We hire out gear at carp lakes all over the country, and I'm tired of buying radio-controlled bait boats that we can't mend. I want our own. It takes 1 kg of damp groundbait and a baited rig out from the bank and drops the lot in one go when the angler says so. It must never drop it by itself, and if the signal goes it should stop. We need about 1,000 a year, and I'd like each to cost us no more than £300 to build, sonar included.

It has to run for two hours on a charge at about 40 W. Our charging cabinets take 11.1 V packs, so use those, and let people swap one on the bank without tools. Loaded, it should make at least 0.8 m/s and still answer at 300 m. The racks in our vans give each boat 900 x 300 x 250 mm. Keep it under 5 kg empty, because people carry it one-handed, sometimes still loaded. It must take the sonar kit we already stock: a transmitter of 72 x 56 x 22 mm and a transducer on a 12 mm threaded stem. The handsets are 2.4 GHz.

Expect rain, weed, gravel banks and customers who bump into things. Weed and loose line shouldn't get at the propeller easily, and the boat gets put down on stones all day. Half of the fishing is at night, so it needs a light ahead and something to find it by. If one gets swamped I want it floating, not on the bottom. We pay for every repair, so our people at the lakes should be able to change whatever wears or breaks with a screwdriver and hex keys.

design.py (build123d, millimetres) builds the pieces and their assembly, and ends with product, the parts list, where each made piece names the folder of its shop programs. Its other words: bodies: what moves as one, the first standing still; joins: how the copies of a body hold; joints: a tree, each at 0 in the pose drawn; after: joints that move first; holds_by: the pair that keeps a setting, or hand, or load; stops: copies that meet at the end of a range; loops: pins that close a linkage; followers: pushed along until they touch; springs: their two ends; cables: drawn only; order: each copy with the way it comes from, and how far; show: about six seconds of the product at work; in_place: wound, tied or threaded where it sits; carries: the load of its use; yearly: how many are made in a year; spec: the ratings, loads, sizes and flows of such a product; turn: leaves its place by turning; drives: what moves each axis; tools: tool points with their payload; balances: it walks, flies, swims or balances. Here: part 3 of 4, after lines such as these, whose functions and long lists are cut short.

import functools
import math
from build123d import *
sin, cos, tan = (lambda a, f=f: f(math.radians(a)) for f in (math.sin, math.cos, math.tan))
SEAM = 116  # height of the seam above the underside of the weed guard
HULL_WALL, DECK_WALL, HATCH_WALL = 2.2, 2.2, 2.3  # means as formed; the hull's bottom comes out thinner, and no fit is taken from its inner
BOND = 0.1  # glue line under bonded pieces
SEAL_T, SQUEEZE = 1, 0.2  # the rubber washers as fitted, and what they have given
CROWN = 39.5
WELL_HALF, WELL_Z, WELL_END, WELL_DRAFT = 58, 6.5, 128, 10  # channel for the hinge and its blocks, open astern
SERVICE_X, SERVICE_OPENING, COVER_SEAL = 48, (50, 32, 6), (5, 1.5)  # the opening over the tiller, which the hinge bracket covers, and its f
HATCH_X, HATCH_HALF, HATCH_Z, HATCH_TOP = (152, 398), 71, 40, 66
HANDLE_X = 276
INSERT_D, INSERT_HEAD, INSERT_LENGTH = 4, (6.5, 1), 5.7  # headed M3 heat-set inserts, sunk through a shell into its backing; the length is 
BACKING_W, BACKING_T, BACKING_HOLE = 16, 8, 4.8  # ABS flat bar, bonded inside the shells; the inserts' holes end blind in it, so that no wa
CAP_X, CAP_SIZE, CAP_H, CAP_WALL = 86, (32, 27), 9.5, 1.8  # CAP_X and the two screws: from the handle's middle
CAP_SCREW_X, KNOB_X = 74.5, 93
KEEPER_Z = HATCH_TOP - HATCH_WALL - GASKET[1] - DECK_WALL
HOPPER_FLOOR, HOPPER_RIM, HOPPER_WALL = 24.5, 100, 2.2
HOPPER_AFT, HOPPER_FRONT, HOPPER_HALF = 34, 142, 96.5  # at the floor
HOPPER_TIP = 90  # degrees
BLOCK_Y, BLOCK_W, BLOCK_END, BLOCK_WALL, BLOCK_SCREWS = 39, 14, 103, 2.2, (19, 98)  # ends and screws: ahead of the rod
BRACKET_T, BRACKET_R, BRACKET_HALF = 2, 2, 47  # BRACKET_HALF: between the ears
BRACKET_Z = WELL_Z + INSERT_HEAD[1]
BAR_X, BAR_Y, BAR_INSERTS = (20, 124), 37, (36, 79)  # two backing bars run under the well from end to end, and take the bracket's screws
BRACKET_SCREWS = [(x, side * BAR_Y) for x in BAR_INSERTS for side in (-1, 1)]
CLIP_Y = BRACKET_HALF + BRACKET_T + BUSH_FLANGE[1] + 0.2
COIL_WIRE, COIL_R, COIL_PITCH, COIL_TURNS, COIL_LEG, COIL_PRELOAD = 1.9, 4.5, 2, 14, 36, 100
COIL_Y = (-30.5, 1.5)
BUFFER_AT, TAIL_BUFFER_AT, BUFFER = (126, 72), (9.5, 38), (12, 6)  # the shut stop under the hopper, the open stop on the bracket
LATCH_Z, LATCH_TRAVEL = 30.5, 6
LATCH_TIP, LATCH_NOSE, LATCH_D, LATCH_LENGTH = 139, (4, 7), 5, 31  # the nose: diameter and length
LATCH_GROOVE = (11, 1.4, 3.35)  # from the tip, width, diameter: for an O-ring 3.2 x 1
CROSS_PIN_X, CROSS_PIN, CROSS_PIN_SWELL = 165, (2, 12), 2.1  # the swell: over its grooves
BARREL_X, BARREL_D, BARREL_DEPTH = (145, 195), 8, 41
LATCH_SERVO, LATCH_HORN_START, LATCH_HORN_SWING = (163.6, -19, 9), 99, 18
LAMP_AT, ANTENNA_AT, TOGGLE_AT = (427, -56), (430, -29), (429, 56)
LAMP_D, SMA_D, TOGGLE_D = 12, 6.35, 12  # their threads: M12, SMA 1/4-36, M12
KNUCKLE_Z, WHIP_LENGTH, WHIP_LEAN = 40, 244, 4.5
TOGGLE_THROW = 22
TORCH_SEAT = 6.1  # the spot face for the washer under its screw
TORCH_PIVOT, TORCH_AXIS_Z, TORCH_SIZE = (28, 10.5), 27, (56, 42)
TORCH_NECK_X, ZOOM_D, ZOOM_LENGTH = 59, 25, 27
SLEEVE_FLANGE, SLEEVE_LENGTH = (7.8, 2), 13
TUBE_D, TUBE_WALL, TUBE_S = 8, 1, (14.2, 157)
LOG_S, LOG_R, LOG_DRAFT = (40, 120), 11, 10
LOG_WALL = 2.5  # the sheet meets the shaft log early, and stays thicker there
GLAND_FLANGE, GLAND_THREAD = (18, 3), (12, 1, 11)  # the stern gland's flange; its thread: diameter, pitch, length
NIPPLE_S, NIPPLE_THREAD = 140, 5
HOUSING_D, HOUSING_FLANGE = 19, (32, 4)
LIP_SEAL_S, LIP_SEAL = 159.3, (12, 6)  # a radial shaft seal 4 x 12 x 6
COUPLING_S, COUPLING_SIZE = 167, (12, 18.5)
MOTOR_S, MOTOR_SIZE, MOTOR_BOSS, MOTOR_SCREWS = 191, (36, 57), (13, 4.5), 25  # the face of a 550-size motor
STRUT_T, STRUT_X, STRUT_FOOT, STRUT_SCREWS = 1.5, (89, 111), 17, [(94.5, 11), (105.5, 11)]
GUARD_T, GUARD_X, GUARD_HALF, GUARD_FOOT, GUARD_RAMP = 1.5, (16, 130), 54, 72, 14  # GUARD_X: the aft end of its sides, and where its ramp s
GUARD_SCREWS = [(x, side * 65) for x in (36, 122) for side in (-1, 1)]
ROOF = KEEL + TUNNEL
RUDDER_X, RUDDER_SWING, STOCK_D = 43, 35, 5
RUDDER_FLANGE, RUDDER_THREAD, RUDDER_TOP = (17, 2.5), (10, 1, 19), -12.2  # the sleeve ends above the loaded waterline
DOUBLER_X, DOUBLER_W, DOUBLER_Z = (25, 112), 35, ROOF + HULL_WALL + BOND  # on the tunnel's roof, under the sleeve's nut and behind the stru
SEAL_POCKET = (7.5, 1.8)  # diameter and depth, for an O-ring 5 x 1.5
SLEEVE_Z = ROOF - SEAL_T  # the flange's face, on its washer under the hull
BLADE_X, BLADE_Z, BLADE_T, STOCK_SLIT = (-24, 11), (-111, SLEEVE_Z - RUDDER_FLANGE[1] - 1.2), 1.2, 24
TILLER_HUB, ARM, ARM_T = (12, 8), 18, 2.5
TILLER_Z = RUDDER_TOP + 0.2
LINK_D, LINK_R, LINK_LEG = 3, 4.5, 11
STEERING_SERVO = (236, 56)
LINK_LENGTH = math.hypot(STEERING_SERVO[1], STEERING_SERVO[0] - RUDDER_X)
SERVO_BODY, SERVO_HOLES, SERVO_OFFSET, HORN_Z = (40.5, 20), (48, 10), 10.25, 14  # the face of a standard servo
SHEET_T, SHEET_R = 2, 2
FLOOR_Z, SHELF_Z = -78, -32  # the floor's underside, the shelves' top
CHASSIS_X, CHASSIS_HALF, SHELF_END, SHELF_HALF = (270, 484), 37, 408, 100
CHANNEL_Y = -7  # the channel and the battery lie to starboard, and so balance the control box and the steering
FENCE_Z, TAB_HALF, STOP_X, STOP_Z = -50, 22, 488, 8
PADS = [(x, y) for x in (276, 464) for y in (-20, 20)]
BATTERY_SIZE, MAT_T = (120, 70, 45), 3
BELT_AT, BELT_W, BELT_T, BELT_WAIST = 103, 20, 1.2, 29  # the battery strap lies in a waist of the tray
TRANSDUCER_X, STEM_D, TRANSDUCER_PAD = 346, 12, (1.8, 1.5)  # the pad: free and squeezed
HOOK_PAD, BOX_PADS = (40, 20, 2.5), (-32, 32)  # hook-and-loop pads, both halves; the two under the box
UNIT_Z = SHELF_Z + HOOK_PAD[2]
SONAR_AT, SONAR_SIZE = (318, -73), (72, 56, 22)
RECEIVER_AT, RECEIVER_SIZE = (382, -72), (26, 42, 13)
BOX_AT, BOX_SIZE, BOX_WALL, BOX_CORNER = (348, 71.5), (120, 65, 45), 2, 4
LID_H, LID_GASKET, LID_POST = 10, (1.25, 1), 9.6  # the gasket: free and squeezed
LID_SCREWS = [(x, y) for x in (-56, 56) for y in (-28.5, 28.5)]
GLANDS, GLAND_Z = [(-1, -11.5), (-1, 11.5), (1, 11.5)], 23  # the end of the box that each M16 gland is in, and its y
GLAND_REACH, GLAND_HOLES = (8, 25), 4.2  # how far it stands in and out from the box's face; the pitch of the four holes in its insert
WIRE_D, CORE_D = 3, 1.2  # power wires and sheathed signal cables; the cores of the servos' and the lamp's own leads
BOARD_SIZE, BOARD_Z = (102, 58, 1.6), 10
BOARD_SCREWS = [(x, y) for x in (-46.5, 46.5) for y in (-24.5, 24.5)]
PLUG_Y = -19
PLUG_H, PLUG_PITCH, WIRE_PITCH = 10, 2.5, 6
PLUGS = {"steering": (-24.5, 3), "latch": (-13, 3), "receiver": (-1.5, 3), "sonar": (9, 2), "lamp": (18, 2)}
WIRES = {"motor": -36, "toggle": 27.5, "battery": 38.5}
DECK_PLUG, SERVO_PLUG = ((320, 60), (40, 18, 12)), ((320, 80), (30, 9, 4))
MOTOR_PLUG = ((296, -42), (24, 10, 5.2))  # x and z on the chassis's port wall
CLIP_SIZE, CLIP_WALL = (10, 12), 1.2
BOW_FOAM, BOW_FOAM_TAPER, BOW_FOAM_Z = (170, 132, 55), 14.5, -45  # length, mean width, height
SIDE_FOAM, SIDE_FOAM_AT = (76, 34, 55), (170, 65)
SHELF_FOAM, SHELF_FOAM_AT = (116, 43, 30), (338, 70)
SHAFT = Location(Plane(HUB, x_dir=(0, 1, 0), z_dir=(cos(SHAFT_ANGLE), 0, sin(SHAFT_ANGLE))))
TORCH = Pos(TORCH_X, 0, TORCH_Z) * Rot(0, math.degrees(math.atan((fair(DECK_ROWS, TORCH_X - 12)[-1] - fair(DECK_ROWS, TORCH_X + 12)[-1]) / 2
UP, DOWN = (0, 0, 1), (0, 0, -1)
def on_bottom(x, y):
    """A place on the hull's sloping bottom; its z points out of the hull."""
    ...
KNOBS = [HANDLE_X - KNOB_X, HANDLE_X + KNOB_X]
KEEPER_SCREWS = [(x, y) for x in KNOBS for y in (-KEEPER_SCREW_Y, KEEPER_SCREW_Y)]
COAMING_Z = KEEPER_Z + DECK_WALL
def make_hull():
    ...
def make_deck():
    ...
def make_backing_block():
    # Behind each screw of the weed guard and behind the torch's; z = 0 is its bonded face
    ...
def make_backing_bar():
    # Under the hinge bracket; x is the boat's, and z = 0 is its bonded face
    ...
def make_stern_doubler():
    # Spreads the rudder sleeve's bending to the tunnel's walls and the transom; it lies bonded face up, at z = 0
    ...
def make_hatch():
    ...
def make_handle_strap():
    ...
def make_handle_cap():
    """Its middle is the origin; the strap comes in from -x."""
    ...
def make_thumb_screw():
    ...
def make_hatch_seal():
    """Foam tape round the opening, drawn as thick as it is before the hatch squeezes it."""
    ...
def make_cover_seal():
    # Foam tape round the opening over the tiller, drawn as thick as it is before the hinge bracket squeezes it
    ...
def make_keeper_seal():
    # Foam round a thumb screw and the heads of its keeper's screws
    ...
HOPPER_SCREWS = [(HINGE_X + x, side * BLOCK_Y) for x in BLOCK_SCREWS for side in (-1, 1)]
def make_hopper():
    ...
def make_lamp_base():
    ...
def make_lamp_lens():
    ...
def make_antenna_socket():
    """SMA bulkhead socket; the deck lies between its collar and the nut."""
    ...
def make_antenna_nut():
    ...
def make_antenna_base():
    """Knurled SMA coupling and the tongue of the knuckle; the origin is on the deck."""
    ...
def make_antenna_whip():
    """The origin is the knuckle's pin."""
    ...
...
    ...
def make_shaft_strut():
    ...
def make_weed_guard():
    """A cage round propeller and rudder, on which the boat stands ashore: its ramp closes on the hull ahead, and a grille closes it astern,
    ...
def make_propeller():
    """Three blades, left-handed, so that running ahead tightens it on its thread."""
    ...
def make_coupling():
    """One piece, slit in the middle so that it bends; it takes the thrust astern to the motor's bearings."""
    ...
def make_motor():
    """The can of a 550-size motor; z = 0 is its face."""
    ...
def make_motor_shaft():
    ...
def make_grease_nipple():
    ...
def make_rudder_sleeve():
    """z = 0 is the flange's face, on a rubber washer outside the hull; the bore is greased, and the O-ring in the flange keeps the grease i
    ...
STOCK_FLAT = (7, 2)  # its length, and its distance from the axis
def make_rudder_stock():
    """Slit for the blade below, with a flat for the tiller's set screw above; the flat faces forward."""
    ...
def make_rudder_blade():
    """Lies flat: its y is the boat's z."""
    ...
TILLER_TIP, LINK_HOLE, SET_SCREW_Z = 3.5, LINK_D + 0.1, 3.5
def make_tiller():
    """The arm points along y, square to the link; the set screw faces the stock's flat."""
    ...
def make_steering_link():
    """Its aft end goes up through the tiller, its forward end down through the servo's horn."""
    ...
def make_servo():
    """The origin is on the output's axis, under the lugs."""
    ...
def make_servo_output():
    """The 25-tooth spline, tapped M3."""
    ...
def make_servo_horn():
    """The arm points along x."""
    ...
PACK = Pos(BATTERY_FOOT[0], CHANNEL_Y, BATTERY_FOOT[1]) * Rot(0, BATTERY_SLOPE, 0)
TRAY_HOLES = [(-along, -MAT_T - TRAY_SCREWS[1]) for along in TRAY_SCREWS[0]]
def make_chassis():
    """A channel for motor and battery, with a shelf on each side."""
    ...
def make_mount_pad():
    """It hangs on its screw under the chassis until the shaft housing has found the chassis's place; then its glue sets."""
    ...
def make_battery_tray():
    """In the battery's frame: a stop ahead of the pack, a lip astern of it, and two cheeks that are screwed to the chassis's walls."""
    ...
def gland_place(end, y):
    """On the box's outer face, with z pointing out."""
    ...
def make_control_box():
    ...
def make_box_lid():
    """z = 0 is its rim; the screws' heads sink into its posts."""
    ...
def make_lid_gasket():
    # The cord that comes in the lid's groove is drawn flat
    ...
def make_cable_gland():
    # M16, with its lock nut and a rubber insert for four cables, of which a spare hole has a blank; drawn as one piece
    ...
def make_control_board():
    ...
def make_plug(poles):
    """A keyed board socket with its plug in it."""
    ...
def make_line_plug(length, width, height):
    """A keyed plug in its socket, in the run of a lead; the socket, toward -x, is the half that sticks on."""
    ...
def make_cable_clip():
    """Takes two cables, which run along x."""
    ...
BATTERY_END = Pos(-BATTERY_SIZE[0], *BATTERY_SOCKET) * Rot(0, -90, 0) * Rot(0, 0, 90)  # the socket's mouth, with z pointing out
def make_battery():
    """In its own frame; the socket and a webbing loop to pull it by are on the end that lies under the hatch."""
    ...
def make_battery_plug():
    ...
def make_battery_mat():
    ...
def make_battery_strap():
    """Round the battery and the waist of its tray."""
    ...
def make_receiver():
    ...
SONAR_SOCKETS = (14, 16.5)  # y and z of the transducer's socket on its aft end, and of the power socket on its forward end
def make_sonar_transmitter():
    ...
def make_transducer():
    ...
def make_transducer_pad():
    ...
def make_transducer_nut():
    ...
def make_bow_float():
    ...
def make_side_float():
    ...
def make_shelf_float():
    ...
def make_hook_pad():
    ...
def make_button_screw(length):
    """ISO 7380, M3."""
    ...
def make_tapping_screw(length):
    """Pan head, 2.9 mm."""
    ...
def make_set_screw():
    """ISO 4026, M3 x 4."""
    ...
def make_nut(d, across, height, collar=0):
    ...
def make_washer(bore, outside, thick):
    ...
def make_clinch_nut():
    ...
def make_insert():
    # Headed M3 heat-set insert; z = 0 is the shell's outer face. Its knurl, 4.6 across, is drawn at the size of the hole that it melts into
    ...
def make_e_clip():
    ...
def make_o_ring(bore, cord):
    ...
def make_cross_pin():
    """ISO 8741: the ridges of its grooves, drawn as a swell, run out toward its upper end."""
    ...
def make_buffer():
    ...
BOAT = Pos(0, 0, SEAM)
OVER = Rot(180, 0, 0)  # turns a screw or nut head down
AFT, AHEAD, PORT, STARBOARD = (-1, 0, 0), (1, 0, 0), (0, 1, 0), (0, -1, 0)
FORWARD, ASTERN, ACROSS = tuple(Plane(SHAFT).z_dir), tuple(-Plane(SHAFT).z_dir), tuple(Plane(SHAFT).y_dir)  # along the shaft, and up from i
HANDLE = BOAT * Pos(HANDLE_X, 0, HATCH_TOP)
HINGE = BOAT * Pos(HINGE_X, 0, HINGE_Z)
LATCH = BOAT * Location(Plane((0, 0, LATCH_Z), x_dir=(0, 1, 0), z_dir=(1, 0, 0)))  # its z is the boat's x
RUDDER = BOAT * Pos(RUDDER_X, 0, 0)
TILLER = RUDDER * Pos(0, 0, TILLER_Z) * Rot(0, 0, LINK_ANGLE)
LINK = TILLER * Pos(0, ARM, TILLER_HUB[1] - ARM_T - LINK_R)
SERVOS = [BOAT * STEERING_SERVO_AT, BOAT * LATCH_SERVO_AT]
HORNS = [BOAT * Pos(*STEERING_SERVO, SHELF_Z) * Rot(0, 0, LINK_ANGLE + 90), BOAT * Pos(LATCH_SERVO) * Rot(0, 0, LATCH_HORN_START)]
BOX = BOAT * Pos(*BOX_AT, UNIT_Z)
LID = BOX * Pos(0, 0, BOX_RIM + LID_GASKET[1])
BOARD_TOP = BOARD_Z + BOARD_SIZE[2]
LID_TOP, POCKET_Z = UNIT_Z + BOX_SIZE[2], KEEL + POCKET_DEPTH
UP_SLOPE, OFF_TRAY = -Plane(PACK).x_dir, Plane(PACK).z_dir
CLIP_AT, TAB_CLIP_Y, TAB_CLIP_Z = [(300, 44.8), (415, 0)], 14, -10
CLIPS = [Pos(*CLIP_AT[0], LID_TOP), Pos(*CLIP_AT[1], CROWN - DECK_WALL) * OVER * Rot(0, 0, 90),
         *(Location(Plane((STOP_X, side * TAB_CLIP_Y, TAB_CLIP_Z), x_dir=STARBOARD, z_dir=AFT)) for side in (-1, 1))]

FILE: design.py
LAMP, ANTENNA, TOGGLE = (BOAT * Pos(*at, CROWN) for at in (LAMP_AT, ANTENNA_AT, TOGGLE_AT))
ZOOM = BOAT * TORCH * Pos(TORCH_NECK_X, 0, TORCH_AXIS_Z) * Rot(0, 90, 0)
SLEEVES = [BOAT * SHAFT * Pos(0, 0, TUBE_S[0] - SLEEVE_FLANGE[1]), BOAT * SHAFT * Pos(0, 0, TUBE_S[1] + SLEEVE_FLANGE[1]) * OVER]
# The screws that go through a shell and a rubber washer: its outer face with z pointing out, and its wall.
THROUGH = [(HANDLE * Pos(side * CAP_SCREW_X, 0), HATCH_WALL) for side in (-1, 1)]
GUARD_INSERTS, BRACKET_INSERTS = [BOAT * on_bottom(*at) for at in GUARD_SCREWS], [BOAT * Pos(x, y, WELL_Z) for x, y in BRACKET_SCREWS]
STRUT_INSERTS = [BOAT * Pos(x, y, ROOF) * OVER for x, y in STRUT_SCREWS]
HOOK_PADS = [*(Pos(BOX_AT[0] + x, BOX_AT[1]) * Rot(0, 0, 90) for x in BOX_PADS), Pos(RECEIVER_AT) * Rot(0, 0, 90), Pos(SONAR_AT)]

if __name__ == "__main__":
    long_screw, short_screw, long_tapper, short_tapper = make_button_screw(8), make_button_screw(6), make_tapping_screw(9.5), make_tapping_screw(6.5)
    sealing_washer, bush_washer, bush_nut = make_washer(3, 8, SEAL_T + SQUEEZE), make_washer(12, 18, SEAL_T + SQUEEZE), make_nut(12, 14, 2.5)
    bush, steel_washer, retainer = make_hinge_bush(), make_washer(3.2, 7, 0.5), make_washer(LINK_D - 0.09, 6, 1)
    cap, knob, block, spring, clip, buffer = make_handle_cap(), make_thumb_screw(), make_hinge_block(), make_hopper_spring(), make_e_clip(), make_buffer()
    sleeve, set_screw, pad, clinch_nut, side_float = make_shaft_sleeve(), make_set_screw(), make_mount_pad(), make_clinch_nut(), make_side_float()
    servo, output, horn, keeper_seal = make_servo(), make_servo_output(), make_servo_horn(), make_keeper_seal()
    motor_screw, hook_pad, shelf_float = make_button_screw(10), make_hook_pad(), make_shelf_float()
    insert, backing_block, backing_bar = make_insert(), make_backing_block(), make_backing_bar()
    gland, cable_clip, plugs = make_cable_gland(), make_cable_clip(), {poles: make_plug(poles) for poles in (2, 3)}
    sockets = lambda kind: [BOX * Pos(x, PLUG_Y, BOARD_TOP) * plugs[kind] for x, poles in PLUGS.values() if poles == kind]
    under_deck = Pos(0, 0, -DECK_WALL) * OVER
    assembly = Compound(children=[
        BOAT * make_hull(),  # Hull-1
        BOAT * make_deck(),  # Deck-1
        BOAT * make_hatch(),  # Hatch-1
        BOAT * Pos(HANDLE_X, 0, 0) * make_hatch_seal(),  # Hatch seal-1
        HANDLE * make_handle_strap(),  # Handle strap-1
        *[HANDLE * Rot(0, 0, turn) * Pos(CAP_X, 0, 0) * cap for turn in (180, 0)],  # Handle cap
        *[HANDLE * Pos(side * CAP_SCREW_X, 0, -HATCH_WALL - SEAL_T) * OVER * long_tapper for side in (-1, 1)],  # Handle screw
        *[BOAT * Pos(x, 0, HATCH_TOP + CAP_H) * knob for x in KNOBS],  # Thumb screw
        BOAT * Pos(KNOBS[1], 0, KEEPER_Z - SHEET_T) * make_keeper(),  # Keeper-1
        *[BOAT * Pos(x, 0, KEEPER_Z - SHEET_T) * OVER * clinch_nut for x in KNOBS],  # Clinch nut
        *[BOAT * Pos(x, y, COAMING_Z) * short_tapper for x, y in KEEPER_SCREWS],  # Keeper screw
        *[BOAT * Pos(x, 0, COAMING_Z) * keeper_seal for x in KNOBS],  # Keeper seal
        BOAT * make_hopper(),  # Hopper-1
        *[HINGE * Pos(0, side * BLOCK_Y, 0) * block for side in (-1, 1)],  # Hinge block
        *[BOAT * Pos(x, y, HOPPER_FLOOR + HOPPER_WALL) * steel_washer for x, y in HOPPER_SCREWS],  # Hopper washer
        *[BOAT * Pos(x, y, HOPPER_FLOOR + HOPPER_WALL + 0.5) * long_tapper for x, y in HOPPER_SCREWS],  # Hopper screw
        *[BOAT * Pos(x, side * y, z) * turn * buffer for (x, y), z, turn in ((BUFFER_AT, HOPPER_FLOOR, Pos()), (TAIL_BUFFER_AT, BRACKET_Z + BRACKET_T, OVER)) for side in (-1, 1)],  # Buffer
        BOAT * Pos(SERVICE_X, 0, WELL_Z) * make_cover_seal(),  # Cover seal-1
        BOAT * make_hinge_bracket(),  # Hinge bracket-1
        HINGE * Rot(90, 0, 0) * make_hinge_rod(),  # Hinge rod-1
        *[HINGE * Rot(-90 * side, 0, 0) * Pos(0, 0, BRACKET_HALF + BRACKET_T) * bush for side in (-1, 1)],  # Hinge bush
        *[HINGE * Rot(-90 * side, 0, 0) * Pos(0, 0, CLIP_Y) * clip for side in (-1, 1)],  # E-clip
        *[HINGE * Pos(0, y, 0) * spring for y in COIL_Y],  # Hopper spring
        BOAT * make_latch_frame(),  # Latch frame-1
        LATCH * Pos(0, 0, BARREL_X[0]) * make_latch_barrel(),  # Latch barrel-1
        LATCH * Pos(0, 0, BARREL_X[1] + SHEET_T) * short_screw,  # Barrel screw, thread lock-1
        LATCH * Pos(0, 0, LATCH_TIP) * make_latch_pin(),  # Latch pin-1
        LATCH * Pos(0, 0, LATCH_TIP + LATCH_GROOVE[0] + LATCH_GROOVE[1] / 2) * make_o_ring(3.2, 1),  # Latch O-ring-1
        LATCH * Pos(0, 0, LATCH_TIP + LATCH_LENGTH) * make_latch_spring(),  # Latch spring-1
        BOAT * Pos(CROSS_PIN_X, 0, LATCH_Z + 2 - CROSS_PIN[1]) * make_cross_pin(),  # Cross pin-1
        *[at * servo for at in SERVOS],  # Servo
        *[at * output for at in HORNS],  # Servo output
        *[at * horn for at in HORNS],  # Servo horn
        *[at * Pos(0, 0, HORN_Z + ARM_T) * short_screw for at in HORNS],  # Horn screw, thread lock
        *[at * Pos(x, y, 2.5) * long_tapper for at in SERVOS for x, y in SERVO_SCREWS],  # Servo screw
        BOAT * SHAFT * make_stern_tube(),  # Stern tube-1
        BOAT * make_shaft_strut(),  # Shaft strut-1
        *[at * sleeve for at in SLEEVES],  # Shaft sleeve
        SLEEVES[0] * Pos(0, 0, -0.9) * make_washer(4.3, 9, 0.8),  # Thrust washer-1
        BOAT * SHAFT * Pos(0, 0, GLAND_S) * make_stern_gland(),  # Stern gland-1
        BOAT * SHAFT * Pos(0, 0, LOG_S[1] + LOG_WALL) * make_nut(GLAND_THREAD[0], 18, 6),  # Gland nut-1
        BOAT * SHAFT * make_shaft_housing(),  # Shaft housing-1
        BOAT * SHAFT * Pos(0, 0, LIP_SEAL_S) * make_shaft_seal(),  # Shaft seal-1
        BOAT * SHAFT * Pos(0, HOUSING_D / 2, NIPPLE_S) * Rot(-90, 0, 0) * make_grease_nipple(),  # Grease nipple-1
        BOAT * SHAFT * make_propeller_shaft(),  # Propeller shaft-1
        BOAT * SHAFT * make_propeller(),  # Propeller-1
        BOAT * SHAFT * Pos(0, 0, 8) * make_nut(4, 7, 3.2),  # Propeller nut, thread lock-1
        BOAT * SHAFT * Pos(0, 0, COUPLING_S) * make_coupling(),  # Coupling-1
        *[BOAT * SHAFT * Pos(0, MOTOR_FLAT + 4, COUPLING_S + s) * Rot(-90, 0, 0) * set_screw for s in SET_SCREWS],  # Set screw, thread lock
        RUDDER * Pos(STOCK_FLAT[1] + 4, 0, TILLER_Z + SET_SCREW_Z) * Rot(0, 90, 0) * set_screw,  # Set screw, thread lock-3
        BOAT * SHAFT * Pos(0, 0, MOTOR_S) * make_motor(),  # Motor-1
        BOAT * SHAFT * Pos(0, 0, MOTOR_S) * make_motor_shaft(),  # Motor shaft-1
        *[BOAT * SHAFT * Pos(side * MOTOR_SCREWS / 2, 0, HOUSING_S[1] - HOUSING_FLANGE[1]) * OVER * motor_screw for side in (-1, 1)],  # Motor screw, thread lock
        BOAT * make_weed_guard(),  # Weed guard-1
        RUDDER * Pos(0, 0, SLEEVE_Z) * make_rudder_sleeve(),  # Rudder sleeve-1
        RUDDER * Pos(0, 0, SLEEVE_Z) * make_washer(RUDDER_THREAD[0], RUDDER_FLANGE[0], SEAL_T + SQUEEZE),  # Sleeve washer-1
        BOAT * Pos(0, 0, DOUBLER_Z) * OVER * make_stern_doubler(),  # Stern doubler-1
        RUDDER * Pos(0, 0, DOUBLER_Z + BACKING_T) * make_nut(RUDDER_THREAD[0], 16, 5),  # Sleeve nut-1
        RUDDER * Pos(0, 0, SLEEVE_Z - RUDDER_FLANGE[1] + SEAL_POCKET[1] / 2) * make_o_ring(STOCK_D, 1.5),  # Rudder O-ring-1
        RUDDER * Pos(0, 0, BLADE_Z[1] + 0.1) * make_washer(5.3, 10, 1),  # Rudder washer-1
        RUDDER * make_rudder_stock(),  # Rudder stock-1
        RUDDER * Pos(0, BLADE_T / 2, 0) * Rot(90, 0, 0) * make_rudder_blade(),  # Rudder blade-1
        TILLER * make_tiller(),  # Tiller-1
        LINK * make_steering_link(),  # Steering link-1
        *[LINK * at * Pos(0, 0, LINK_R + ARM_T + 0.2) * retainer for at in (Pos(), Pos(LINK_LENGTH, 0) * OVER)],  # Link retainer
        *[at * Pos(0, 0, INSERT_HEAD[1] + STRUT_T) * long_screw for at in STRUT_INSERTS],  # Strut screw, nylon patch
        BOAT * TORCH * Pos(0, 0, TORCH_SEAT) * steel_washer,  # Spotlight washer-1
        BOAT * TORCH * Pos(0, 0, TORCH_SEAT + 0.5) * make_button_screw(12),  # Spotlight screw, nylon patch-1
        *[at * Pos(0, 0, SQUEEZE - wall) * OVER * sealing_washer for at, wall in THROUGH],  # Sealing washer
        *[at * Pos(0, 0, -wall - BOND) * backing_block for at, wall in [*((place, HULL_WALL) for place in GUARD_INSERTS), (BOAT * TORCH, DECK_WALL)]],  # Backing block
        *[BOAT * Pos(0, side * BAR_Y, WELL_Z - DECK_WALL - BOND) * backing_bar for side in (-1, 1)],  # Backing bar
        *[at * insert for at in GUARD_INSERTS + STRUT_INSERTS + BRACKET_INSERTS + [BOAT * TORCH]],  # Insert
        *[at * Pos(0, 0, INSERT_HEAD[1] + GUARD_T) * long_screw for at in GUARD_INSERTS],  # Guard screw, nylon patch
        *[at * Pos(0, 0, INSERT_HEAD[1] + BRACKET_T) * long_screw for at in BRACKET_INSERTS],  # Bracket screw, nylon patch
        BOAT * make_chassis(),  # Chassis-1
        *[BOAT * Pos(x, y, FLOOR_Z) * pad for x, y in PADS],  # Mount pad
        *[BOAT * Pos(x, y, FLOOR_Z + SHEET_T) * long_tapper for x, y in PADS],  # Chassis screw
        *[BOAT * Pos(0, 0, SHELF_Z) * at * hook_pad for at in HOOK_PADS],  # Hook-and-loop pad
        BOX * make_control_box(),  # Control box-1
        *[BOX * gland_place(*at) * gland for at in GLANDS],  # Cable gland
        BOX * Pos(0, 0, BOARD_Z) * make_control_board(),  # Control board-1
        *[BOX * Pos(x, y, BOARD_TOP) * long_tapper for x, y in BOARD_SCREWS],  # Board screw
        *sockets(3),  # Signal plug
        *sockets(2),  # Small plug
        LID * Pos(0, 0, -LID_GASKET[0]) * make_lid_gasket(),  # Lid gasket-1
        LID * make_box_lid(),  # Box lid-1
        *[LID * Pos(x, y, BOX_WALL) * long_tapper for x, y in LID_SCREWS],  # Lid screw
        BOAT * Pos(*DECK_PLUG[0], LID_TOP) * make_line_plug(*DECK_PLUG[1]),  # Deck plug-1
        BOAT * Pos(*SERVO_PLUG[0], LID_TOP) * Rot(0, 0, 180) * make_line_plug(*SERVO_PLUG[1]),  # Servo plug-1

        BOAT * Pos(MOTOR_PLUG[0][0], CHANNEL_Y + CHASSIS_HALF, MOTOR_PLUG[0][1]) * Rot(90, 0, 0) * Rot(0, 0, 180) * make_line_plug(*MOTOR_PLUG[1]),  # Motor plug-1
        *[BOAT * at * cable_clip for at in CLIPS],  # Cable clip
        BOAT * PACK * make_battery_tray(),  # Battery tray-1
        *[BOAT * PACK * Pos(x, side * (CHASSIS_HALF + SHEET_T), z) * Rot(-90 * side, 0, 0) * short_tapper for side in (-1, 1) for x, z in TRAY_HOLES],  # Tray screw
        BOAT * PACK * Pos(0, 0, -MAT_T) * make_battery_mat(),  # Battery mat-1
        BOAT * PACK * make_battery(),  # Battery-1
        BOAT * PACK * BATTERY_END * make_battery_plug(),  # Battery plug-1
        BOAT * PACK * Pos(-BELT_AT, 0, 0) * make_battery_strap(),  # Battery strap-1
        BOAT * Pos(*RECEIVER_AT, UNIT_Z) * make_receiver(),  # Receiver-1
        BOAT * Pos(*SONAR_AT, UNIT_Z) * make_sonar_transmitter(),  # Sonar transmitter-1
        BOAT * Pos(TRANSDUCER_X, 0, POCKET_Z - TRANSDUCER_PAD[1]) * make_transducer(),  # Sonar transducer-1
        BOAT * Pos(TRANSDUCER_X, 0, POCKET_Z - TRANSDUCER_PAD[1]) * make_transducer_pad(),  # Transducer pad-1
        BOAT * Pos(TRANSDUCER_X, 0, POCKET_Z + HULL_WALL + SEAL_T) * make_transducer_nut(),  # Transducer nut-1
        *[at * Pos(0, 0, -SQUEEZE) * bush_washer for at in (BOAT * Pos(TRANSDUCER_X, 0, POCKET_Z + HULL_WALL), LAMP * under_deck, TOGGLE * under_deck, BOAT * SHAFT * Pos(0, 0, LOG_S[1]) * OVER)],  # Bush washer
        BOAT * Pos(STOP_X + SHEET_T + BOW_FOAM[0] / 2, 0, BOW_FOAM_Z + BOW_FOAM[2] / 2) * make_bow_float(),  # Bow float-1
        *[BOAT * on_bottom(SIDE_FOAM_AT[0], side * SIDE_FOAM_AT[1]) * Pos(0, 0, -HULL_WALL - SIDE_FOAM[2] / 2) * side_float for side in (-1, 1)],  # Side float
        *[BOAT * Pos(SHELF_FOAM_AT[0], side * SHELF_FOAM_AT[1], SHELF_Z - SHEET_T - SHELF_FOAM[2] / 2) * shelf_float for side in (-1, 1)],  # Shelf float
        LAMP * make_lamp_base(),  # Lamp base-1
        LAMP * Pos(0, 0, 4) * make_lamp_lens(),  # Lamp lens-1
        LAMP * under_deck * Pos(0, 0, SEAL_T) * bush_nut,  # Lamp nut-1
        ANTENNA * make_antenna_socket(),  # Antenna socket-1
        ANTENNA * under_deck * Pos(0, 0, -SQUEEZE) * make_washer(SMA_D, 10, SEAL_T + SQUEEZE),  # Socket washer-1
        ANTENNA * make_antenna_nut(),  # Antenna nut-1
        ANTENNA * make_antenna_base(),  # Antenna base-1
        ANTENNA * Pos(0, 0, KNUCKLE_Z) * Rot(0, -WHIP_LEAN, 0) * make_antenna_whip(),  # Antenna whip-1
        TOGGLE * make_toggle_switch(),  # Toggle switch-1
        TOGGLE * Pos(0, 0, 4) * Rot(0, -TOGGLE_THROW, 0) * make_toggle_lever(),  # Toggle lever-1
        TOGGLE * make_legend_plate(),  # Legend plate-1
        TOGGLE * Pos(0, 0, 0.6) * make_toggle_boot(),  # Toggle boot-1
        BOAT * TORCH * make_torch_bracket(),  # Spotlight bracket-1
        BOAT * TORCH * make_torch_body(),  # Spotlight body-1
        ZOOM * make_torch_zoom(),  # Spotlight barrel-1
        ZOOM * Pos(0, 0, ZOOM_LENGTH - 8) * make_torch_lens(),  # Spotlight lens-1
    ])


# ================================================================ The product
def at(place, *point):
    """A point of a place, in the product's frame."""
    return [round(v, 3) for v in (place * Pos(*point or (0, 0, 0))).position]


def copies(name, *numbers):
    return [f"{name}-{k}" for k in numbers]


def made(name, material, finish, **more):
    return {name: {"folder": name.lower().replace(" ", "_"), "material": material, "finish": finish, **more}}


def bought(name, what, finish="stainless steel", **more):
    return {name: {"bought": what, "finish": finish, **more}}


def thread(male, d, pitch, start, end):
    return {"male": male, "d": d, "pitch": pitch, "from": start, "to": end}


def put(way, travel, *names):
    """One step for each name or list of names."""
    return [{"put": [name] if isinstance(name, str) else name, "from": way, "travel": travel} for name in names]


def lead(d, colour, *corners):
    """A lead along straights between corners in the boat's frame, bent round each at a radius of three diameters."""
    spots = [Vector(corner) + Vector(0, 0, SEAM) for corner in corners]
    ways = [(b - a).normalized() for a, b in zip(spots, spots[1:])]
    bends = [(spot + way * side * 3 * d * tan(a.get_angle(b) / 2), way) for spot, a, b in zip(spots[1:], ways, ways[1:]) for side, way in ((-1, a), (1, b))]
    return {"d": d, "finish": f"{colour} plastic",
            "through": [["hull", [round(v, 2) for v in spot], [round(v, 3) for v in way]] for spot, way in ((spots[0], ways[0]), *bends, (spots[-1], ways[-1]))]}


def ribbon(colours, *corners):
    """The cores of a flat lead, side by side."""
    spots, aside = [Vector(corner) for corner in corners], Vector(1, 1, 0.8)
    first, last = (aside - way * aside.dot(way) for way in ((spots[1] - spots[0]).normalized(), (spots[-1] - spots[-2]).normalized()))
    shifts = [first, *[aside] * (len(spots) - 2), last]
    return [lead(CORE_D, colour, *(spot + shift * (k - (len(colours) - 1) / 2) for spot, shift in zip(spots, shifts))) for k, colour in enumerate(colours)]


def off_board(name, z, pole=0):
    """A lead's first two corners: on its plug or its solder pad, and above that at the height z."""
    x, high = (WIRES[name] + pole * WIRE_PITCH / 2, 0) if pole else (PLUGS[name][0], PLUG_H)
    return [(BOX_AT[0] + x, BOX_AT[1] + PLUG_Y, height) for height in (UNIT_Z + BOARD_TOP + high, z)]


def out_of_box(gland, side, row, z=None, beyond=10):
    """The corners that lead through one hole of a gland and so far beyond it; a lead that runs at the height z slopes down to it."""
    end, y = GLANDS[gland]
    x, y, hole = BOX_AT[0] + end * BOX_SIZE[0] / 2, BOX_AT[1] + y + side * GLAND_HOLES / 2, UNIT_Z + GLAND_Z + row * GLAND_HOLES / 2
    return [*[(x - end * 28, y, z)] * (z is not None), (x - end * (GLAND_REACH[0] + 2.7), y, hole), (x + end * (GLAND_REACH[1] + beyond), y, hole)]


def deck_plug(end, side, row, beyond=0):
    """The place of a lead on the deck plug's aft (-1) or forward end, or so far beyond it."""
    (x, y), (length, _, height) = DECK_PLUG
    return x + end * (length / 2 + beyond), y + side * GLAND_HOLES / 2, LID_TOP + height / 2 + row * GLAND_HOLES / 2


def motor_plug(end, pole, beyond=0):
    (x, z), (length, width, height) = MOTOR_PLUG
    return x + end * (length / 2 + beyond), CHANNEL_Y + CHASSIS_HALF - height / 2, z + pole * width / 4


def servo_plug(end, beyond=0):
    (x, y), (length, _, height) = SERVO_PLUG
    return x + end * (length / 2 + beyond), y, LID_TOP + height / 2


def over_the_bow(row, *corners):
    """The corners that take a lead ahead of the battery, through the clips on the chassis's tab, and back to starboard."""
    x, z = STOP_X - CLIP_WALL - WIRE_D / 2, TAB_CLIP_Z + row * (WIRE_D + 0.2) / 2
    return [(x, 45, z), (x, -52, z), *corners]


GLOSS, BLACK = "#101014 plastic", "black plastic"
SERVO = "standard servo 40 x 20, 5 V, 0.5 N m, 250:1 spur gears, potentiometer"
MOTOR = "brushed DC motor 550, 12 V 35 W, 5000 rpm, with suppression capacitors"
TORCH_UNIT = "LED zoom head torch 3 W with 3 AAA cells and friction hinge"
WHIP, SWITCH, PILOT_LAMP = "2.4 GHz whip antenna with SMA plug and friction knuckle", "toggle switch SPST 15 A, M12 bush", "red LED panel lamp 12 V 0.2 W, M12"
RUBBER = dict(finish="black rubber", material="rubber EPDM")
JUNCTION_BOX = "ABS junction box 120 x 65 x 45, IP65, with three M16 cable glands"
BOX_LID = "lid of the IP65 junction box, with its silicone gasket"
MOTOR_TABS = [(SHAFT * Pos(side * 13, 2.4, MOTOR_S + MOTOR_SIZE[1] + 6)).position for side in (-1, 1)]
SERVO_CORES = ("brown", "red", "orange")
POLES, LOW_RUN, HIGH_RUN = ((-1, "red"), (1, "black")), 2, 6  # the heights at which leads cross the box
TOGGLE_TABS = [(TOGGLE_AT[0] + side * 9, TOGGLE_AT[1] + 3, CROWN - DECK_WALL - 24) for side in (-1, 1)]
SONAR_Y, SONAR_Z = SONAR_AT[1] + SONAR_SOCKETS[0], UNIT_Z + SONAR_SOCKETS[1]
TIPS = [[at(HINGE * Pos(0, y, 0), root + way * COIL_LEG) for root, way in COIL_LEGS] for y in COIL_Y]
OUTWARD = [tuple(Plane(place).z_dir) for place in GUARD_INSERTS]
SET_SCREW, HORN_SCREW = copies("Set screw, thread lock", 1, 2, 3), copies("Horn screw, thread lock", 1, 2)
BACKINGS = [*copies("Backing block", 1, 2, 3, 4), *copies("Stern doubler", 1, 1), *copies("Backing bar", 1, 2, 1, 2), "Backing block-5"]  # of each insert
BOLT, ON_PADS = ["Latch pin-1", "Cross pin-1", "Latch O-ring-1"], ["Control box-1", "Control box-1", "Receiver-1", "Sonar transmitter-1"]

product = {
    "name": "RC fishing bait boat",
    "yearly": 1000,
    "pieces": {
        **made("Hull", "ABS", GLOSS), **made("Deck", "ABS", GLOSS), **made("Hatch", "ABS", GLOSS), **made("Hopper", "ABS", BLACK),
        **made("Handle strap", "TPU", BLACK), **made("Handle cap", "ABS", "#d9d5cb plastic"), **made("Hinge block", "acetal (POM)", "white plastic"),
        **made("Hinge bracket", "stainless steel 304", "stainless steel"), **made("Hinge rod", "stainless steel 303", "stainless steel"),
        **made("Hopper spring", "stainless spring steel 301", "stainless steel"), **made("Latch spring", "stainless steel 304", "stainless steel"),
        **made("Latch frame", "aluminium 5052-H32", "aluminium"), **made("Keeper", "aluminium 5052-H32", "aluminium"), **made("Chassis", "aluminium 5052-H32", "aluminium"),
        **made("Latch barrel", "brass C360", "brass"), **made("Latch pin", "stainless steel 303", "stainless steel"),
        **made("Stern tube", "brass C260", "brass"), **made("Shaft strut", "brass C260", "brass"), **made("Shaft sleeve", "phosphor bronze", "bronze"),
        **made("Stern gland", "brass C360", "brass"), **made("Shaft housing", "aluminium 6061-T6", "aluminium"), **made("Propeller shaft", "stainless steel 303", "stainless steel"),
        **made("Weed guard", "aluminium 5052-H32", "aluminium"), **made("Rudder sleeve", "brass C360", "brass"),
        **made("Rudder stock", "stainless steel 304", "stainless steel"), **made("Rudder blade", "stainless steel 304", "stainless steel"), **made("Tiller", "aluminium 6061-T6", "aluminium"),
        **made("Steering link", "stainless steel 304", "stainless steel"), **made("Mount pad", "ABS", BLACK),
        **made("Backing block", "ABS", BLACK), **made("Backing bar", "ABS", BLACK), **made("Stern doubler", "ABS", BLACK),
        **made("Control board", "FR4", "green"), **made("Battery tray", "aluminium 5052-H32", "aluminium"), **made("Battery mat", "foam", "dark grey foam"),
        **made("Keeper seal", "foam", "black foam"), **made("Bow float", "foam", "white foam"), **made("Side float", "foam", "white foam"), **made("Shelf float", "foam", "white foam"),
        **bought("Hatch seal", "self-adhesive EVA foam tape 5 x 4", "black foam", material="foam", grams=1),
        **bought("Cover seal", "self-adhesive closed-cell EPDM foam tape 5 x 1.5", "black foam", material="foam", grams=0.3),
        **bought("Control box", JUNCTION_BOX, "grey plastic", material="ABS"), **bought("Cable gland", JUNCTION_BOX, "grey plastic", material="PA6", grams=9),
        **bought("Box lid", BOX_LID, "grey plastic", material="ABS"), **bought("Lid gasket", BOX_LID, "white rubber", material="silicone"),
        **bought("Thumb screw", "knurled thumb screw M4x25, plastic head", BLACK, grams=4, threads=[thread(True, 4, 0.7, [0, 0, 0], [0, 0, -25])]),
        **bought("Handle screw", "TAPPING 2.9x9.5"), **bought("Hopper screw", "TAPPING 2.9x9.5"), **bought("Servo screw", "TAPPING 2.9x9.5"),
        **bought("Chassis screw", "TAPPING 2.9x9.5"), **bought("Lid screw", "TAPPING 2.9x9.5"),
        **bought("Keeper screw", "TAPPING 2.9x6.5"), **bought("Tray screw", "TAPPING 2.9x6.5"), **bought("Hopper washer", "ISO7089 M3"), **bought("Board screw", "TAPPING 2.9x9.5"),
        **bought("Spotlight screw, nylon patch", "ISO7380 M3x12"), **bought("Spotlight washer", "ISO7089 M3"),
        # A nylon patch locks the screws in the inserts: it comes undone at 0.2 N m, and no liquid lock gets at the ABS
        **bought("Strut screw, nylon patch", "ISO7380 M3x8"), **bought("Guard screw, nylon patch", "ISO7380 M3x8"), **bought("Bracket screw, nylon patch", "ISO7380 M3x8"),
        **bought("Barrel screw, thread lock", "ISO7380 M3x6"), **bought("Horn screw, thread lock", "ISO7380 M3x6"), **bought("Motor screw, thread lock", "ISO7380 M3x10"),
        **bought("Insert", "headed knurled brass heat-set insert M3 x 5.7", "brass", material="brass C360", threads=[thread(False, 3, 0.5, [0, 0, INSERT_HEAD[1]], [0, 0, -INSERT_LENGTH])]),
        **bought("Hook-and-loop pad", "self-adhesive hook-and-loop pad 40 x 20, both halves", "black fabric", material="fabric", grams=1),
        **bought("Set screw, thread lock", "ISO4026 M3x4"), **bought("Clinch nut", "CLINCH M4"), **bought("Propeller nut, thread lock", "ISO4032 M4"),
        **bought("Sleeve nut", "ISO4035 M10x1", "brass"), **bought("Gland nut", "ISO4035 M12x1", "brass"),
        **bought("E-clip", "DIN6799 4"), **bought("Cross pin", "grooved pin ISO 8741, 2 x 12", material="stainless steel 303"),
        **bought("Thrust washer", "NYLON M4", "white plastic"), **bought("Rudder washer", "NYLON M5", "white plastic"),
        **bought("Hinge bush", "flanged plain bearing 5 x 7 x 4, flange 11 x 1", "white plastic", material="acetal (POM)"),
        **bought("Shaft seal", "radial shaft lip seal 4 x 12 x 6, stainless spring", "black rubber", material="rubber NBR", grams=1),
        **bought("Rudder O-ring", "ORING 5x1.5", "black rubber"), **bought("Latch O-ring", "ORING 3.2x1", "black rubber"), **bought("Buffer", "FOOT 12x6", "black rubber"),
        **bought("Sealing washer", "bonded sealing washer 3 x 8 x 1.2", **RUBBER), **bought("Sleeve washer", "bonded sealing washer 10 x 17 x 1.2", **RUBBER),
        **bought("Bush washer", "bonded sealing washer 12 x 18 x 1.2", **RUBBER), **bought("Socket washer", "bonded sealing washer 6.35 x 10 x 1.2", **RUBBER),
        **bought("Link retainer", "push-on retainer for 3 mm rod", material="spring steel"),
        **bought("Grease nipple", "grease nipple M5", "brass", grams=2, threads=[thread(True, 5, 0.8, [0, 0, 0], [0, 0, -NIPPLE_THREAD])]),
        **bought("Propeller", "three-bladed propeller 40 x 34, left-handed blades, M4", BLACK, material="PA6", grams=3, threads=[thread(False, 4, 0.7, [0, 0, 8], [0, 0, -6])]),
        **bought("Coupling", "slit shaft coupling 12 x 18.5, both bores 3.175, 0.3 N m", "aluminium", grams=4,
                 threads=[thread(False, 3, 0.5, [0, COUPLING_SIZE[0] / 2, z], [0, MOTOR_FLAT, z]) for z in SET_SCREWS]),
        **bought("Motor", MOTOR, "zinc steel", grams=240, threads=[thread(False, 3, 0.5, [side * MOTOR_SCREWS / 2, 0, 0], [side * MOTOR_SCREWS / 2, 0, 5]) for side in (-1, 1)]),
        **bought("Motor shaft", MOTOR, grams=4.5),
        **bought("Servo", SERVO, BLACK, grams=44), **bought("Servo output", SERVO, "brass", grams=1.5, threads=[thread(False, 3, 0.5, [0, 0, HORN_Z + 1], [0, 0, HORN_Z - 6])]),
        **bought("Servo horn", "servo horn, 25-tooth spline, 3 mm holes", "white plastic", material="PA6-GF30", grams=1),
        **bought("Deck plug", "Mini-Fit wire-to-wire socket and plug, 8 poles, 13 A", "white plastic", material="PA6", grams=8),
        **bought("Motor plug", "XT30 socket and plug, 2 poles, 15 A", "yellow plastic", material="PA6", grams=2),
        **bought("Servo plug", "keyed servo socket and plug, 3 poles, 3 A", BLACK, material="PA6", grams=1),
        **bought("Cable clip", "self-adhesive cable clip for two 3 mm cables", "white plastic", material="PA6", grams=0.4),
        **bought("Signal plug", "JST XH socket and plug, 3 poles, 3 A", "white plastic", material="PA6", grams=0.6),
        **bought("Small plug", "JST XH socket and plug, 2 poles, 3 A", "white plastic", material="PA6", grams=0.5),
        **bought("Battery", "lithium-ion battery 11.1 V 10 Ah with protection board, thermistor, XT60 socket and pull loop", "#1f4fa8 plastic", grams=780),
        **bought("Battery plug", "XT60 plug, 30 A", "yellow plastic", material="PA6", grams=4),
        **bought("Battery strap", "hook-and-loop strap 20 x 300", "black fabric", material="fabric", grams=5),
        **bought("Receiver", "2.4 GHz radio receiver 5 V 0.3 W, serial output, failsafe", BLACK, grams=15),
        **bought("Sonar transmitter", "sonar transmitter 12 V 2 W, 2.4 GHz, with stub antenna", BLACK, grams=95),
        **bought("Sonar transducer", "sonar transducer 115 kHz with temperature sensor, M12 stem", BLACK, grams=45, threads=[thread(True, 12, 1.5, [0, 0, 2], [0, 0, 30])]),
        **bought("Transducer pad", "rubber pad of the sonar transducer", **RUBBER),
        **bought("Transducer nut", "hand nut M12 of the sonar transducer", BLACK, material="PA6", threads=[thread(False, 12, 1.5, [0, 0, 0], [0, 0, 7])]),
        **bought("Lamp base", PILOT_LAMP, "#e6e6ea plastic", grams=5, threads=[thread(True, 12, 0.75, [0, 0, 0], [0, 0, -14])]),
        **bought("Lamp lens", PILOT_LAMP, "#d3111f plastic", material="PC", grams=1),
        **bought("Lamp nut", "panel nut M12x0.75", "brass", grams=1.1, threads=[thread(False, 12, 0.75, [0, 0, 0], [0, 0, 2.5])]),
        **bought("Antenna socket", "SMA bulkhead socket, 1/4-36", "gold", grams=4, threads=[thread(True, SMA_D, 0.706, [0, 0, -DECK_WALL], [0, 0, 15])]),
        **bought("Antenna nut", "SMA panel nut, 1/4-36", "gold", grams=2, threads=[thread(False, SMA_D, 0.706, [0, 0, 0], [0, 0, 7.5])]),
        **bought("Antenna base", WHIP, BLACK, grams=9, threads=[thread(False, SMA_D, 0.706, [0, 0, 10], [0, 0, 15])]), **bought("Antenna whip", WHIP, BLACK, grams=20),
        **bought("Toggle switch", SWITCH, BLACK, grams=20, threads=[thread(True, 12, 0.75, [0, 0, -DECK_WALL], [0, 0, 6])]), **bought("Toggle lever", SWITCH, "black rubber", grams=3),
        **bought("Toggle boot", "toggle boot with its nut, M12x0.75", "black rubber", grams=3, threads=[thread(False, 12, 0.75, [0, 0, 0], [0, 0, 5.4])]),
        **bought("Legend plate", "toggle legend plate for a 12 mm bush", "aluminium", material="aluminium 5052-H32"),
        **bought("Spotlight bracket", TORCH_UNIT, BLACK, grams=7), **bought("Spotlight body", TORCH_UNIT, "#2a2a2d plastic", grams=70),
        **bought("Spotlight barrel", TORCH_UNIT, "#2a2a2d plastic", grams=10), **bought("Spotlight lens", TORCH_UNIT, "clear", material="acrylic", grams=2),
    },
    "bodies": {
        "hull": ["Hull-1"],
        "propeller": ["Propeller shaft-1", "Propeller-1", "Propeller nut, thread lock-1", "Coupling-1", *SET_SCREW[:2], "Motor shaft-1"],
        "rudder": ["Rudder stock-1", "Rudder blade-1", "Tiller-1", SET_SCREW[2]],
        "steering horn": ["Servo output-1", "Servo horn-1", HORN_SCREW[0]],
        "link": ["Steering link-1", *copies("Link retainer", 1, 2)],
        "latch horn": ["Servo output-2", "Servo horn-2", HORN_SCREW[1]],
        "latch pin": BOLT,
        "hopper": ["Hopper-1", *copies("Hinge block", 1, 2), *copies("Hopper screw", 1, 2, 3, 4), *copies("Hopper washer", 1, 2, 3, 4), *copies("Buffer", 1, 2)],
        "spotlight": ["Spotlight body-1"],
        "zoom": ["Spotlight barrel-1", "Spotlight lens-1"],
        "toggle": ["Toggle lever-1"],
        "whip": ["Antenna whip-1"],
    },
    "joins": [
        ["Deck-1", "Hull-1", "glue"], *([name, "Stern tube-1", "solder"] for name in ("Shaft strut-1", "Stern gland-1")),
        *([name, "Stern tube-1", "glue"] for name in ("Shaft housing-1", *copies("Shaft sleeve", 1, 2))), ["Shaft seal-1", "Shaft housing-1", "press"], ["Rudder blade-1", "Rudder stock-1", "braze"],
        *([name, "Hull-1", "glue"] for name in copies("Mount pad", 1, 2, 3, 4) + copies("Side float", 1, 2)),
        *([name, "Chassis-1", "glue"] for name in ("Bow float-1", *copies("Shelf float", 1, 2), *copies("Cable clip", 3, 4))), ["Battery mat-1", "Battery tray-1", "glue"],
        ["Cable clip-1", "Box lid-1", "glue"], ["Cable clip-2", "Deck-1", "glue"],
        # Only the socket is stuck on; the plug that is drawn with it pulls out
        ["Deck plug-1", "Box lid-1", "glue"], ["Servo plug-1", "Box lid-1", "glue"], ["Motor plug-1", "Chassis-1", "glue"],
        # One half of each pad sticks to the shelf and the other to its unit, which peels off by hand
        *([f"Hook-and-loop pad-{k}", other, "glue"] for k, unit in enumerate(ON_PADS, 1) for other in ("Chassis-1", unit)),
        # The backings are bedded all over in gap-filling methacrylate, on pins through the shells' holes; when it has set, the inserts are melted in
        *([name, "Hull-1", "glue"] for name in ("Stern doubler-1", *copies("Backing block", 1, 2, 3, 4))), *([name, "Deck-1", "glue"] for name in ("Backing block-5", *copies("Backing bar", 1, 2))),
        *([f"Insert-{k}", name, "press"] for k, name in enumerate(BACKINGS, 1)),
        ["Lamp lens-1", "Lamp base-1", "press"],  # the lamp comes with its lens on
        ["Battery-1", "Battery strap-1", "tie"],  # the strap closes on itself by hook and loop
        ["Battery plug-1", "Battery-1", "press"],  # its sprung contacts hold it, and it pulls out by hand
        *([name, "Deck-1", "glue"] for name in ("Hatch seal-1", "Cover seal-1", *copies("Keeper seal", 1, 2))),
        ["Latch barrel-1", "Deck-1", "glue"],  # flexible sealant; the barrel's screw holds it
        # Only the socket is soldered; the plug that is drawn with it pulls out
        *([name, "Control board-1", "solder"] for name in copies("Signal plug", 1, 2, 3) + copies("Small plug", 1, 2)),
        ["Clinch nut-1", "Latch frame-1", "press"], ["Clinch nut-2", "Keeper-1", "press"], ["Cross pin-1", "Latch pin-1", "press"],
        *([f"Servo horn-{k}", f"Servo output-{k}", "press"] for k in (1, 2)),  # a spline, drawn plain, that the horn's screw keeps on
        *([name, "Steering link-1", "press"] for name in copies("Link retainer", 1, 2)),  # their sprung teeth bite into the wire
        *([name, "Hopper-1", "glue"] for name in copies("Buffer", 1, 2)), *([name, "Hinge bracket-1", "glue"] for name in copies("Buffer", 3, 4)),
        ["Spotlight bracket-1", "Deck-1", "glue"],  # an adhesive pad keeps it from turning on its screw
    ],
    "joints": [
        # The coupling and the motor's rotor are taken as one body with the shaft
        {"name": "propeller", "type": "hinge", "on": "hull", "moves": "propeller", "at": at(BOAT * SHAFT), "axis": ASTERN},
        {"name": "steering", "type": "hinge", "on": "hull", "moves": "steering horn", "at": at(HORNS[0], 0, 0, HORN_Z), "axis": UP, "range": [-RUDDER_SWING, RUDDER_SWING]},
        {"name": "link", "type": "hinge", "on": "steering horn", "moves": "link", "at": at(LINK, LINK_LENGTH, 0, -LINK_R), "axis": UP},
        {"name": "rudder", "type": "hinge", "on": "hull", "moves": "rudder", "at": at(RUDDER, 0, 0, ROOF), "axis": UP},
        {"name": "release", "type": "hinge", "on": "hull", "moves": "latch horn", "at": at(HORNS[1], 0, 0, HORN_Z), "axis": DOWN, "range": [0, LATCH_HORN_SWING]},
        {"name": "latch pin", "type": "slide", "on": "hull", "moves": "latch pin", "at": at(LATCH, 0, 0, CROSS_PIN_X), "axis": AHEAD, "range": [0, LATCH_TRAVEL]},
        {"name": "hopper", "type": "hinge", "on": "hull", "moves": "hopper", "at": at(HINGE), "axis": STARBOARD, "range": [0, HOPPER_TIP],
         "after": {"release": LATCH_HORN_SWING}, "holds_by": ["Latch pin-1", "Hopper-1"]},
        # The torch, the switch and the antenna are bought with the friction or the snap that keeps their setting
        {"name": "spotlight tilt", "type": "hinge", "on": "hull", "moves": "spotlight", "at": at(BOAT * TORCH, TORCH_PIVOT[0], 0, TORCH_PIVOT[1]), "axis": STARBOARD, "range": [0, 90],
         "holds_by": ["Spotlight bracket-1", "Spotlight body-1"]},
        {"name": "spotlight zoom", "type": "slide", "on": "spotlight", "moves": "zoom", "at": at(ZOOM), "axis": tuple(Plane(ZOOM).z_dir), "range": [0, 5],
         "holds_by": ["Spotlight body-1", "Spotlight barrel-1"]},
        {"name": "toggle", "type": "hinge", "on": "hull", "moves": "toggle", "at": at(TOGGLE, 0, 0, 4), "axis": PORT, "range": [0, 2 * TOGGLE_THROW],
         "holds_by": ["Toggle switch-1", "Toggle lever-1"]},
        {"name": "antenna knuckle", "type": "hinge", "on": "hull", "moves": "whip", "at": at(ANTENNA, 0, 0, KNUCKLE_Z), "axis": STARBOARD, "range": [-WHIP_LEAN, 90 - WHIP_LEAN],
         "holds_by": ["Antenna base-1", "Antenna whip-1"]},
    ],
    "stops": [{"joint": "hopper", "at": HOPPER_TIP, "between": ["Hinge block-1", "Buffer-3"]},
              *({"joint": "latch pin", "at": end, "between": ["Cross pin-1", "Latch barrel-1"]} for end in (0, LATCH_TRAVEL))],
    "loops": [{"between": ["link", "rudder"], "at": at(LINK, 0, 0, LINK_R), "axis": UP}],
    "followers": [{"joint": "latch pin", "between": ["Cross pin-1", "Servo horn-2"], "toward": -1}],
    "springs": [*({"copy": f"Hopper spring-{k}", "from": ["hull", low], "to": ["hopper", high]} for k, (low, high) in enumerate(TIPS, 1)),
                {"copy": "Latch spring-1", "from": ["latch pin", at(LATCH, 0, 0, LATCH_TIP + LATCH_LENGTH)], "to": ["hull", at(LATCH, 0, 0, BARREL_X[0] + BARREL_DEPTH)]}],
    "drives": [{"joint": "propeller", "by": ["Motor-1", "Motor shaft-1"], "rated": 0.045, "peak": 0.15, "speed": 30000},
               {"joint": "steering", "by": ["Servo-1", "Servo output-1"], "rated": 0.3, "peak": 0.5, "speed": 300},
               {"joint": "release", "by": ["Servo-2", "Servo output-2"], "rated": 0.3, "peak": 0.5, "speed": 300}],
    "tools": [{"on": "Hopper-1", "at": at(BOAT, (HOPPER_AFT + HOPPER_FRONT) / 2, 0, HOPPER_FLOOR + HOPPER_WALL), "payload_kg": 1}],
    "balances": True,  # it swims; ashore it stands on its guard and its keel
    # Rails, all from the battery (11.1 V, 10 Ah) through its XT60 plug, the resettable 10 A fuse on the board and the deck toggle, which is the boat's stop:
    #   11.1 V, 8 A peak: the motor, by two BTN8982 half bridges, whose current the controller watches for a stall, and by the motor plug.
    #     Battery, toggle and motor wires are 1.5 mm2, soldered to the board.
    #   11.1 V behind a second resettable fuse of 0.5 A: the sonar transmitter, 0.2 A, by the sonar lead; the red lamp, 20 mA, by a transistor and the lamp lead.
    #   5 V, 2 A, from an AP63205 converter: the controller; the steering servo and the latch servo, 0.8 A peak each, by their three-core leads;
    #     the receiver by its three-core lead, which brings the commands back. The servos' potentiometers are inside them; there is no brake.
    #   The receiver's coaxial lead goes to the antenna socket, the transducer's cable to the sonar transmitter. The spotlight has its own cells.
    # The box is wired and shut on the bench. Each of its leads ends outside in a plug of another kind; toggle, lamp and latch servo share the deck plug.
    # No lead but the battery's own crosses the way by which the battery comes out.
    "cables": [
        *(lead(WIRE_D, colour, *off_board("battery", LOW_RUN + 2 * pole, pole), (372, 45 - 2 * pole, LOW_RUN + 2 * pole), (322, 45 - 2 * pole, LOW_RUN + 2 * pole),
               *out_of_box(0, pole, 1, beyond=12 + 2 * pole), (251 - 2 * pole, 11 - 5 * pole, 26 + 3 * pole),
               *((PACK * BATTERY_END * Pos(-3.6 * pole, 0, out)).position for out in (36, 10))) for pole, colour in POLES),
        *(lead(WIRE_D, colour, *off_board("motor", out_of_box(0, pole, -1)[0][2], pole), *out_of_box(0, pole, -1, beyond=12 + 2 * pole), (251 - 2 * pole, 27 - 2 * pole, -16),
               motor_plug(-1, -pole, 14), motor_plug(-1, -pole)) for pole, colour in POLES),
        *(lead(WIRE_D, colour, motor_plug(1, -pole), (tab.X, *motor_plug(1, -pole)[1:]), *[(tab.X, 10, tab.Z + 6)] * (pole < 0), tab) for (pole, colour), tab in zip(POLES, MOTOR_TABS)),
        *(lead(WIRE_D, "red", *off_board("toggle", HIGH_RUN, pole), (364 + 4 * pole, 76 + 3 * pole, HIGH_RUN), *out_of_box(1, pole, 1, HIGH_RUN),
               (253, 72 + 2 * pole, deck_plug(-1, pole, -1)[2]), deck_plug(-1, pole, -1, 12), deck_plug(-1, pole, -1)) for pole in (-1, 1)),
        *(lead(WIRE_D, "red", deck_plug(1, pole, -1), deck_plug(1, pole, -1, 20), (392, 72 + 2 * pole, 20), (tab[0], 72 + 2 * pole, 15), tab) for pole, tab in zip((-1, 1), TOGGLE_TABS)),
        *(lead(WIRE_D, "grey", *off_board(name, LOW_RUN), (BOX_AT[0] + PLUGS[name][0] - 3, 70, LOW_RUN), *out_of_box(1, side, -1, LOW_RUN, 14),
               (249, 72 + 2 * side, deck_plug(-1, side, 1)[2]), deck_plug(-1, side, 1, 12), deck_plug(-1, side, 1)) for name, side in (("latch", -1), ("lamp", 1))),
        *ribbon(SERVO_CORES, deck_plug(1, -1, 1), deck_plug(1, -1, 1, 8), *((x, CLIP_AT[0][1], LID_TOP + CLIP_WALL + WIRE_D / 2) for x in (348, 285)), (230, 42, 8),
                *((LATCH_SERVO[0], LATCH_SERVO[1] + y, LATCH_SERVO[2] - 22) for y in (26, 10))),
        *ribbon(("red", "black"), deck_plug(1, 1, 1), deck_plug(1, 1, 1, 25), (400, 50, 27), *((CLIP_AT[1][0], y, CROWN - DECK_WALL - CLIP_WALL - WIRE_D / 2) for y in (30, -26)),
                (407, -52, 8), (*LAMP_AT, 8), (*LAMP_AT, CROWN - 14)),
        lead(WIRE_D, "grey", *off_board("steering", 10), (340, 74, 10), *out_of_box(2, 1, 1, 10), (443, 85, 18), servo_plug(1, 20), servo_plug(1)),
        *ribbon(SERVO_CORES, servo_plug(-1), servo_plug(-1, 8), (282, 98, 18), (216, 92, -24), *((STEERING_SERVO[0] - x, STEERING_SERVO[1], SHELF_Z - 22) for x in (20, 10))),
        lead(WIRE_D, "grey", *off_board("receiver", LOW_RUN), (348, 68, LOW_RUN), (352, 84, -6), *out_of_box(2, 1, -1, beyond=18),
             *over_the_bow(-1, *((RECEIVER_AT[0] + RECEIVER_SIZE[0] / 2 + x, RECEIVER_AT[1] - 10, UNIT_Z + 7) for x in (35, 0)))),
        lead(WIRE_D, "grey", *off_board("sonar", 10), (362, 70, 10), *out_of_box(2, -1, 1, 10, 14),
             *over_the_bow(1, *((SONAR_AT[0] + SONAR_SIZE[0] / 2 + x, SONAR_Y, SONAR_Z) for x in (70, 6)))),
        lead(1.8, "grey", *((RECEIVER_AT[0] + RECEIVER_SIZE[0] / 2 + x, RECEIVER_AT[1], UNIT_Z + 7) for x in (0, 18)), (440, -64, 0), (*ANTENNA_AT, 14), (*ANTENNA_AT, CROWN - DECK_WALL - 11)),
        lead(4, "black", (TRANSDUCER_X, 0, POCKET_Z + 28.5), (TRANSDUCER_X, 0, -42), (322, -28, -42), (262, -28, -32), *((SONAR_AT[0] - SONAR_SIZE[0] / 2 - x, SONAR_Y, SONAR_Z) for x in (22, 6))),
    ],
    "order": [
        {"put": ["Hull-1"]},
        *put(UP, 100, "Stern doubler-1", copies("Backing block", 1, 2, 3, 4)),
        *(step for k, out in enumerate(OUTWARD, 1) for step in put(out, 30, f"Insert-{k}")), *put(DOWN, 60, copies("Insert", 5, 6)),
        {"group": "stern tube", "steps": [{"put": ["Stern tube-1"]}, *put(ACROSS, 30, "Shaft strut-1"), *put(FORWARD, 50, "Stern gland-1", "Shaft sleeve-2", "Bush washer-4"), *put(ASTERN, 20, "Shaft sleeve-1")]},
        *put(ASTERN, 200, "@stern tube"), *put(DOWN, 60, copies("Strut screw, nylon patch", 1, 2)), *put(FORWARD, 50, "Gland nut-1"),
        {"group": "sleeve", "steps": [{"put": ["Rudder sleeve-1"]}, *put(UP, 60, "Sleeve washer-1"), *put(DOWN, 10, "Rudder O-ring-1")]},
        *put(DOWN, 90, "@sleeve"), *put(UP, 100, "Sleeve nut-1"),
        {"group": "housing", "steps": [{"put": ["Shaft housing-1"]}, *put(FORWARD, 40, "Shaft seal-1"), *put(ACROSS, 20, "Grease nipple-1")]},
        {"group": "tray", "steps": [{"put": ["Battery tray-1"]}, *put(tuple(OFF_TRAY), 30, "Battery mat-1")]},
        {"group": "chassis", "steps": [
            {"put": ["Chassis-1"]}, *put(DOWN, 20, copies("Mount pad", 1, 2, 3, 4)), *put(UP, 60, copies("Chassis screw", 1, 2, 3, 4)),
            *put(FORWARD, 60, ["Motor-1", "Motor shaft-1"]), *put(ASTERN, 40, "Coupling-1"), *put(ACROSS, 30, SET_SCREW[1]), *put(ASTERN, 70, "@housing", copies("Motor screw, thread lock", 1, 2)),
            *put(UP, 70, "@tray"), *put(STARBOARD, 20, copies("Tray screw", 1, 2)), *put(PORT, 20, copies("Tray screw", 3, 4)), *put(DOWN, 50, copies("Shelf float", 1, 2)),
            *put(UP, 60, ["Servo-1", "Servo output-1"], copies("Servo screw", 1, 2, 3, 4), "Servo horn-1", HORN_SCREW[0], copies("Hook-and-loop pad", 1, 2, 3, 4), "Motor plug-1", copies("Cable clip", 3, 4))]},
        # The housing slides on to the stern tube as far as the gland; so it sets the motor and the chassis in line, and the pads sink into their glue.
        {"put": ["@chassis"], "path": [tuple(Vector(FORWARD) * 32), [0, 0, 110]]},
        *put(DOWN, 60, "Transducer pad-1", "Sonar transducer-1"), *({"put": [name], "path": [[0, 0, 30], [18, -5, 0], [0, 0, 80]]} for name in ("Bush washer-1", "Transducer nut-1")),  # through the tray's window
        {"group": "board", "steps": [{"put": ["Control board-1"]}, *put(UP, 20, copies("Signal plug", 1, 2, 3) + copies("Small plug", 1, 2))]},
        {"group": "box", "steps": [{"put": ["Control box-1", *copies("Cable gland", 1, 2, 3)]},
                                   *put(UP, 60, "@board", copies("Board screw", 1, 2, 3, 4), ["Box lid-1", "Lid gasket-1"], copies("Lid screw", 1, 2, 3, 4), "Deck plug-1", "Servo plug-1", "Cable clip-1")]},
        *put(UP, 110, "@box", "Receiver-1", "Sonar transmitter-1", "Bow float-1", copies("Side float", 1, 2)),
        {"group": "shaft", "steps": [{"put": ["Propeller shaft-1"]}, *put(ASTERN, 30, "Propeller nut, thread lock-1", "Propeller-1"), *put(FORWARD, 180, "Thrust washer-1")]},
        *put(ASTERN, 210, "@shaft"), *put(ACROSS, 80, SET_SCREW[0]),
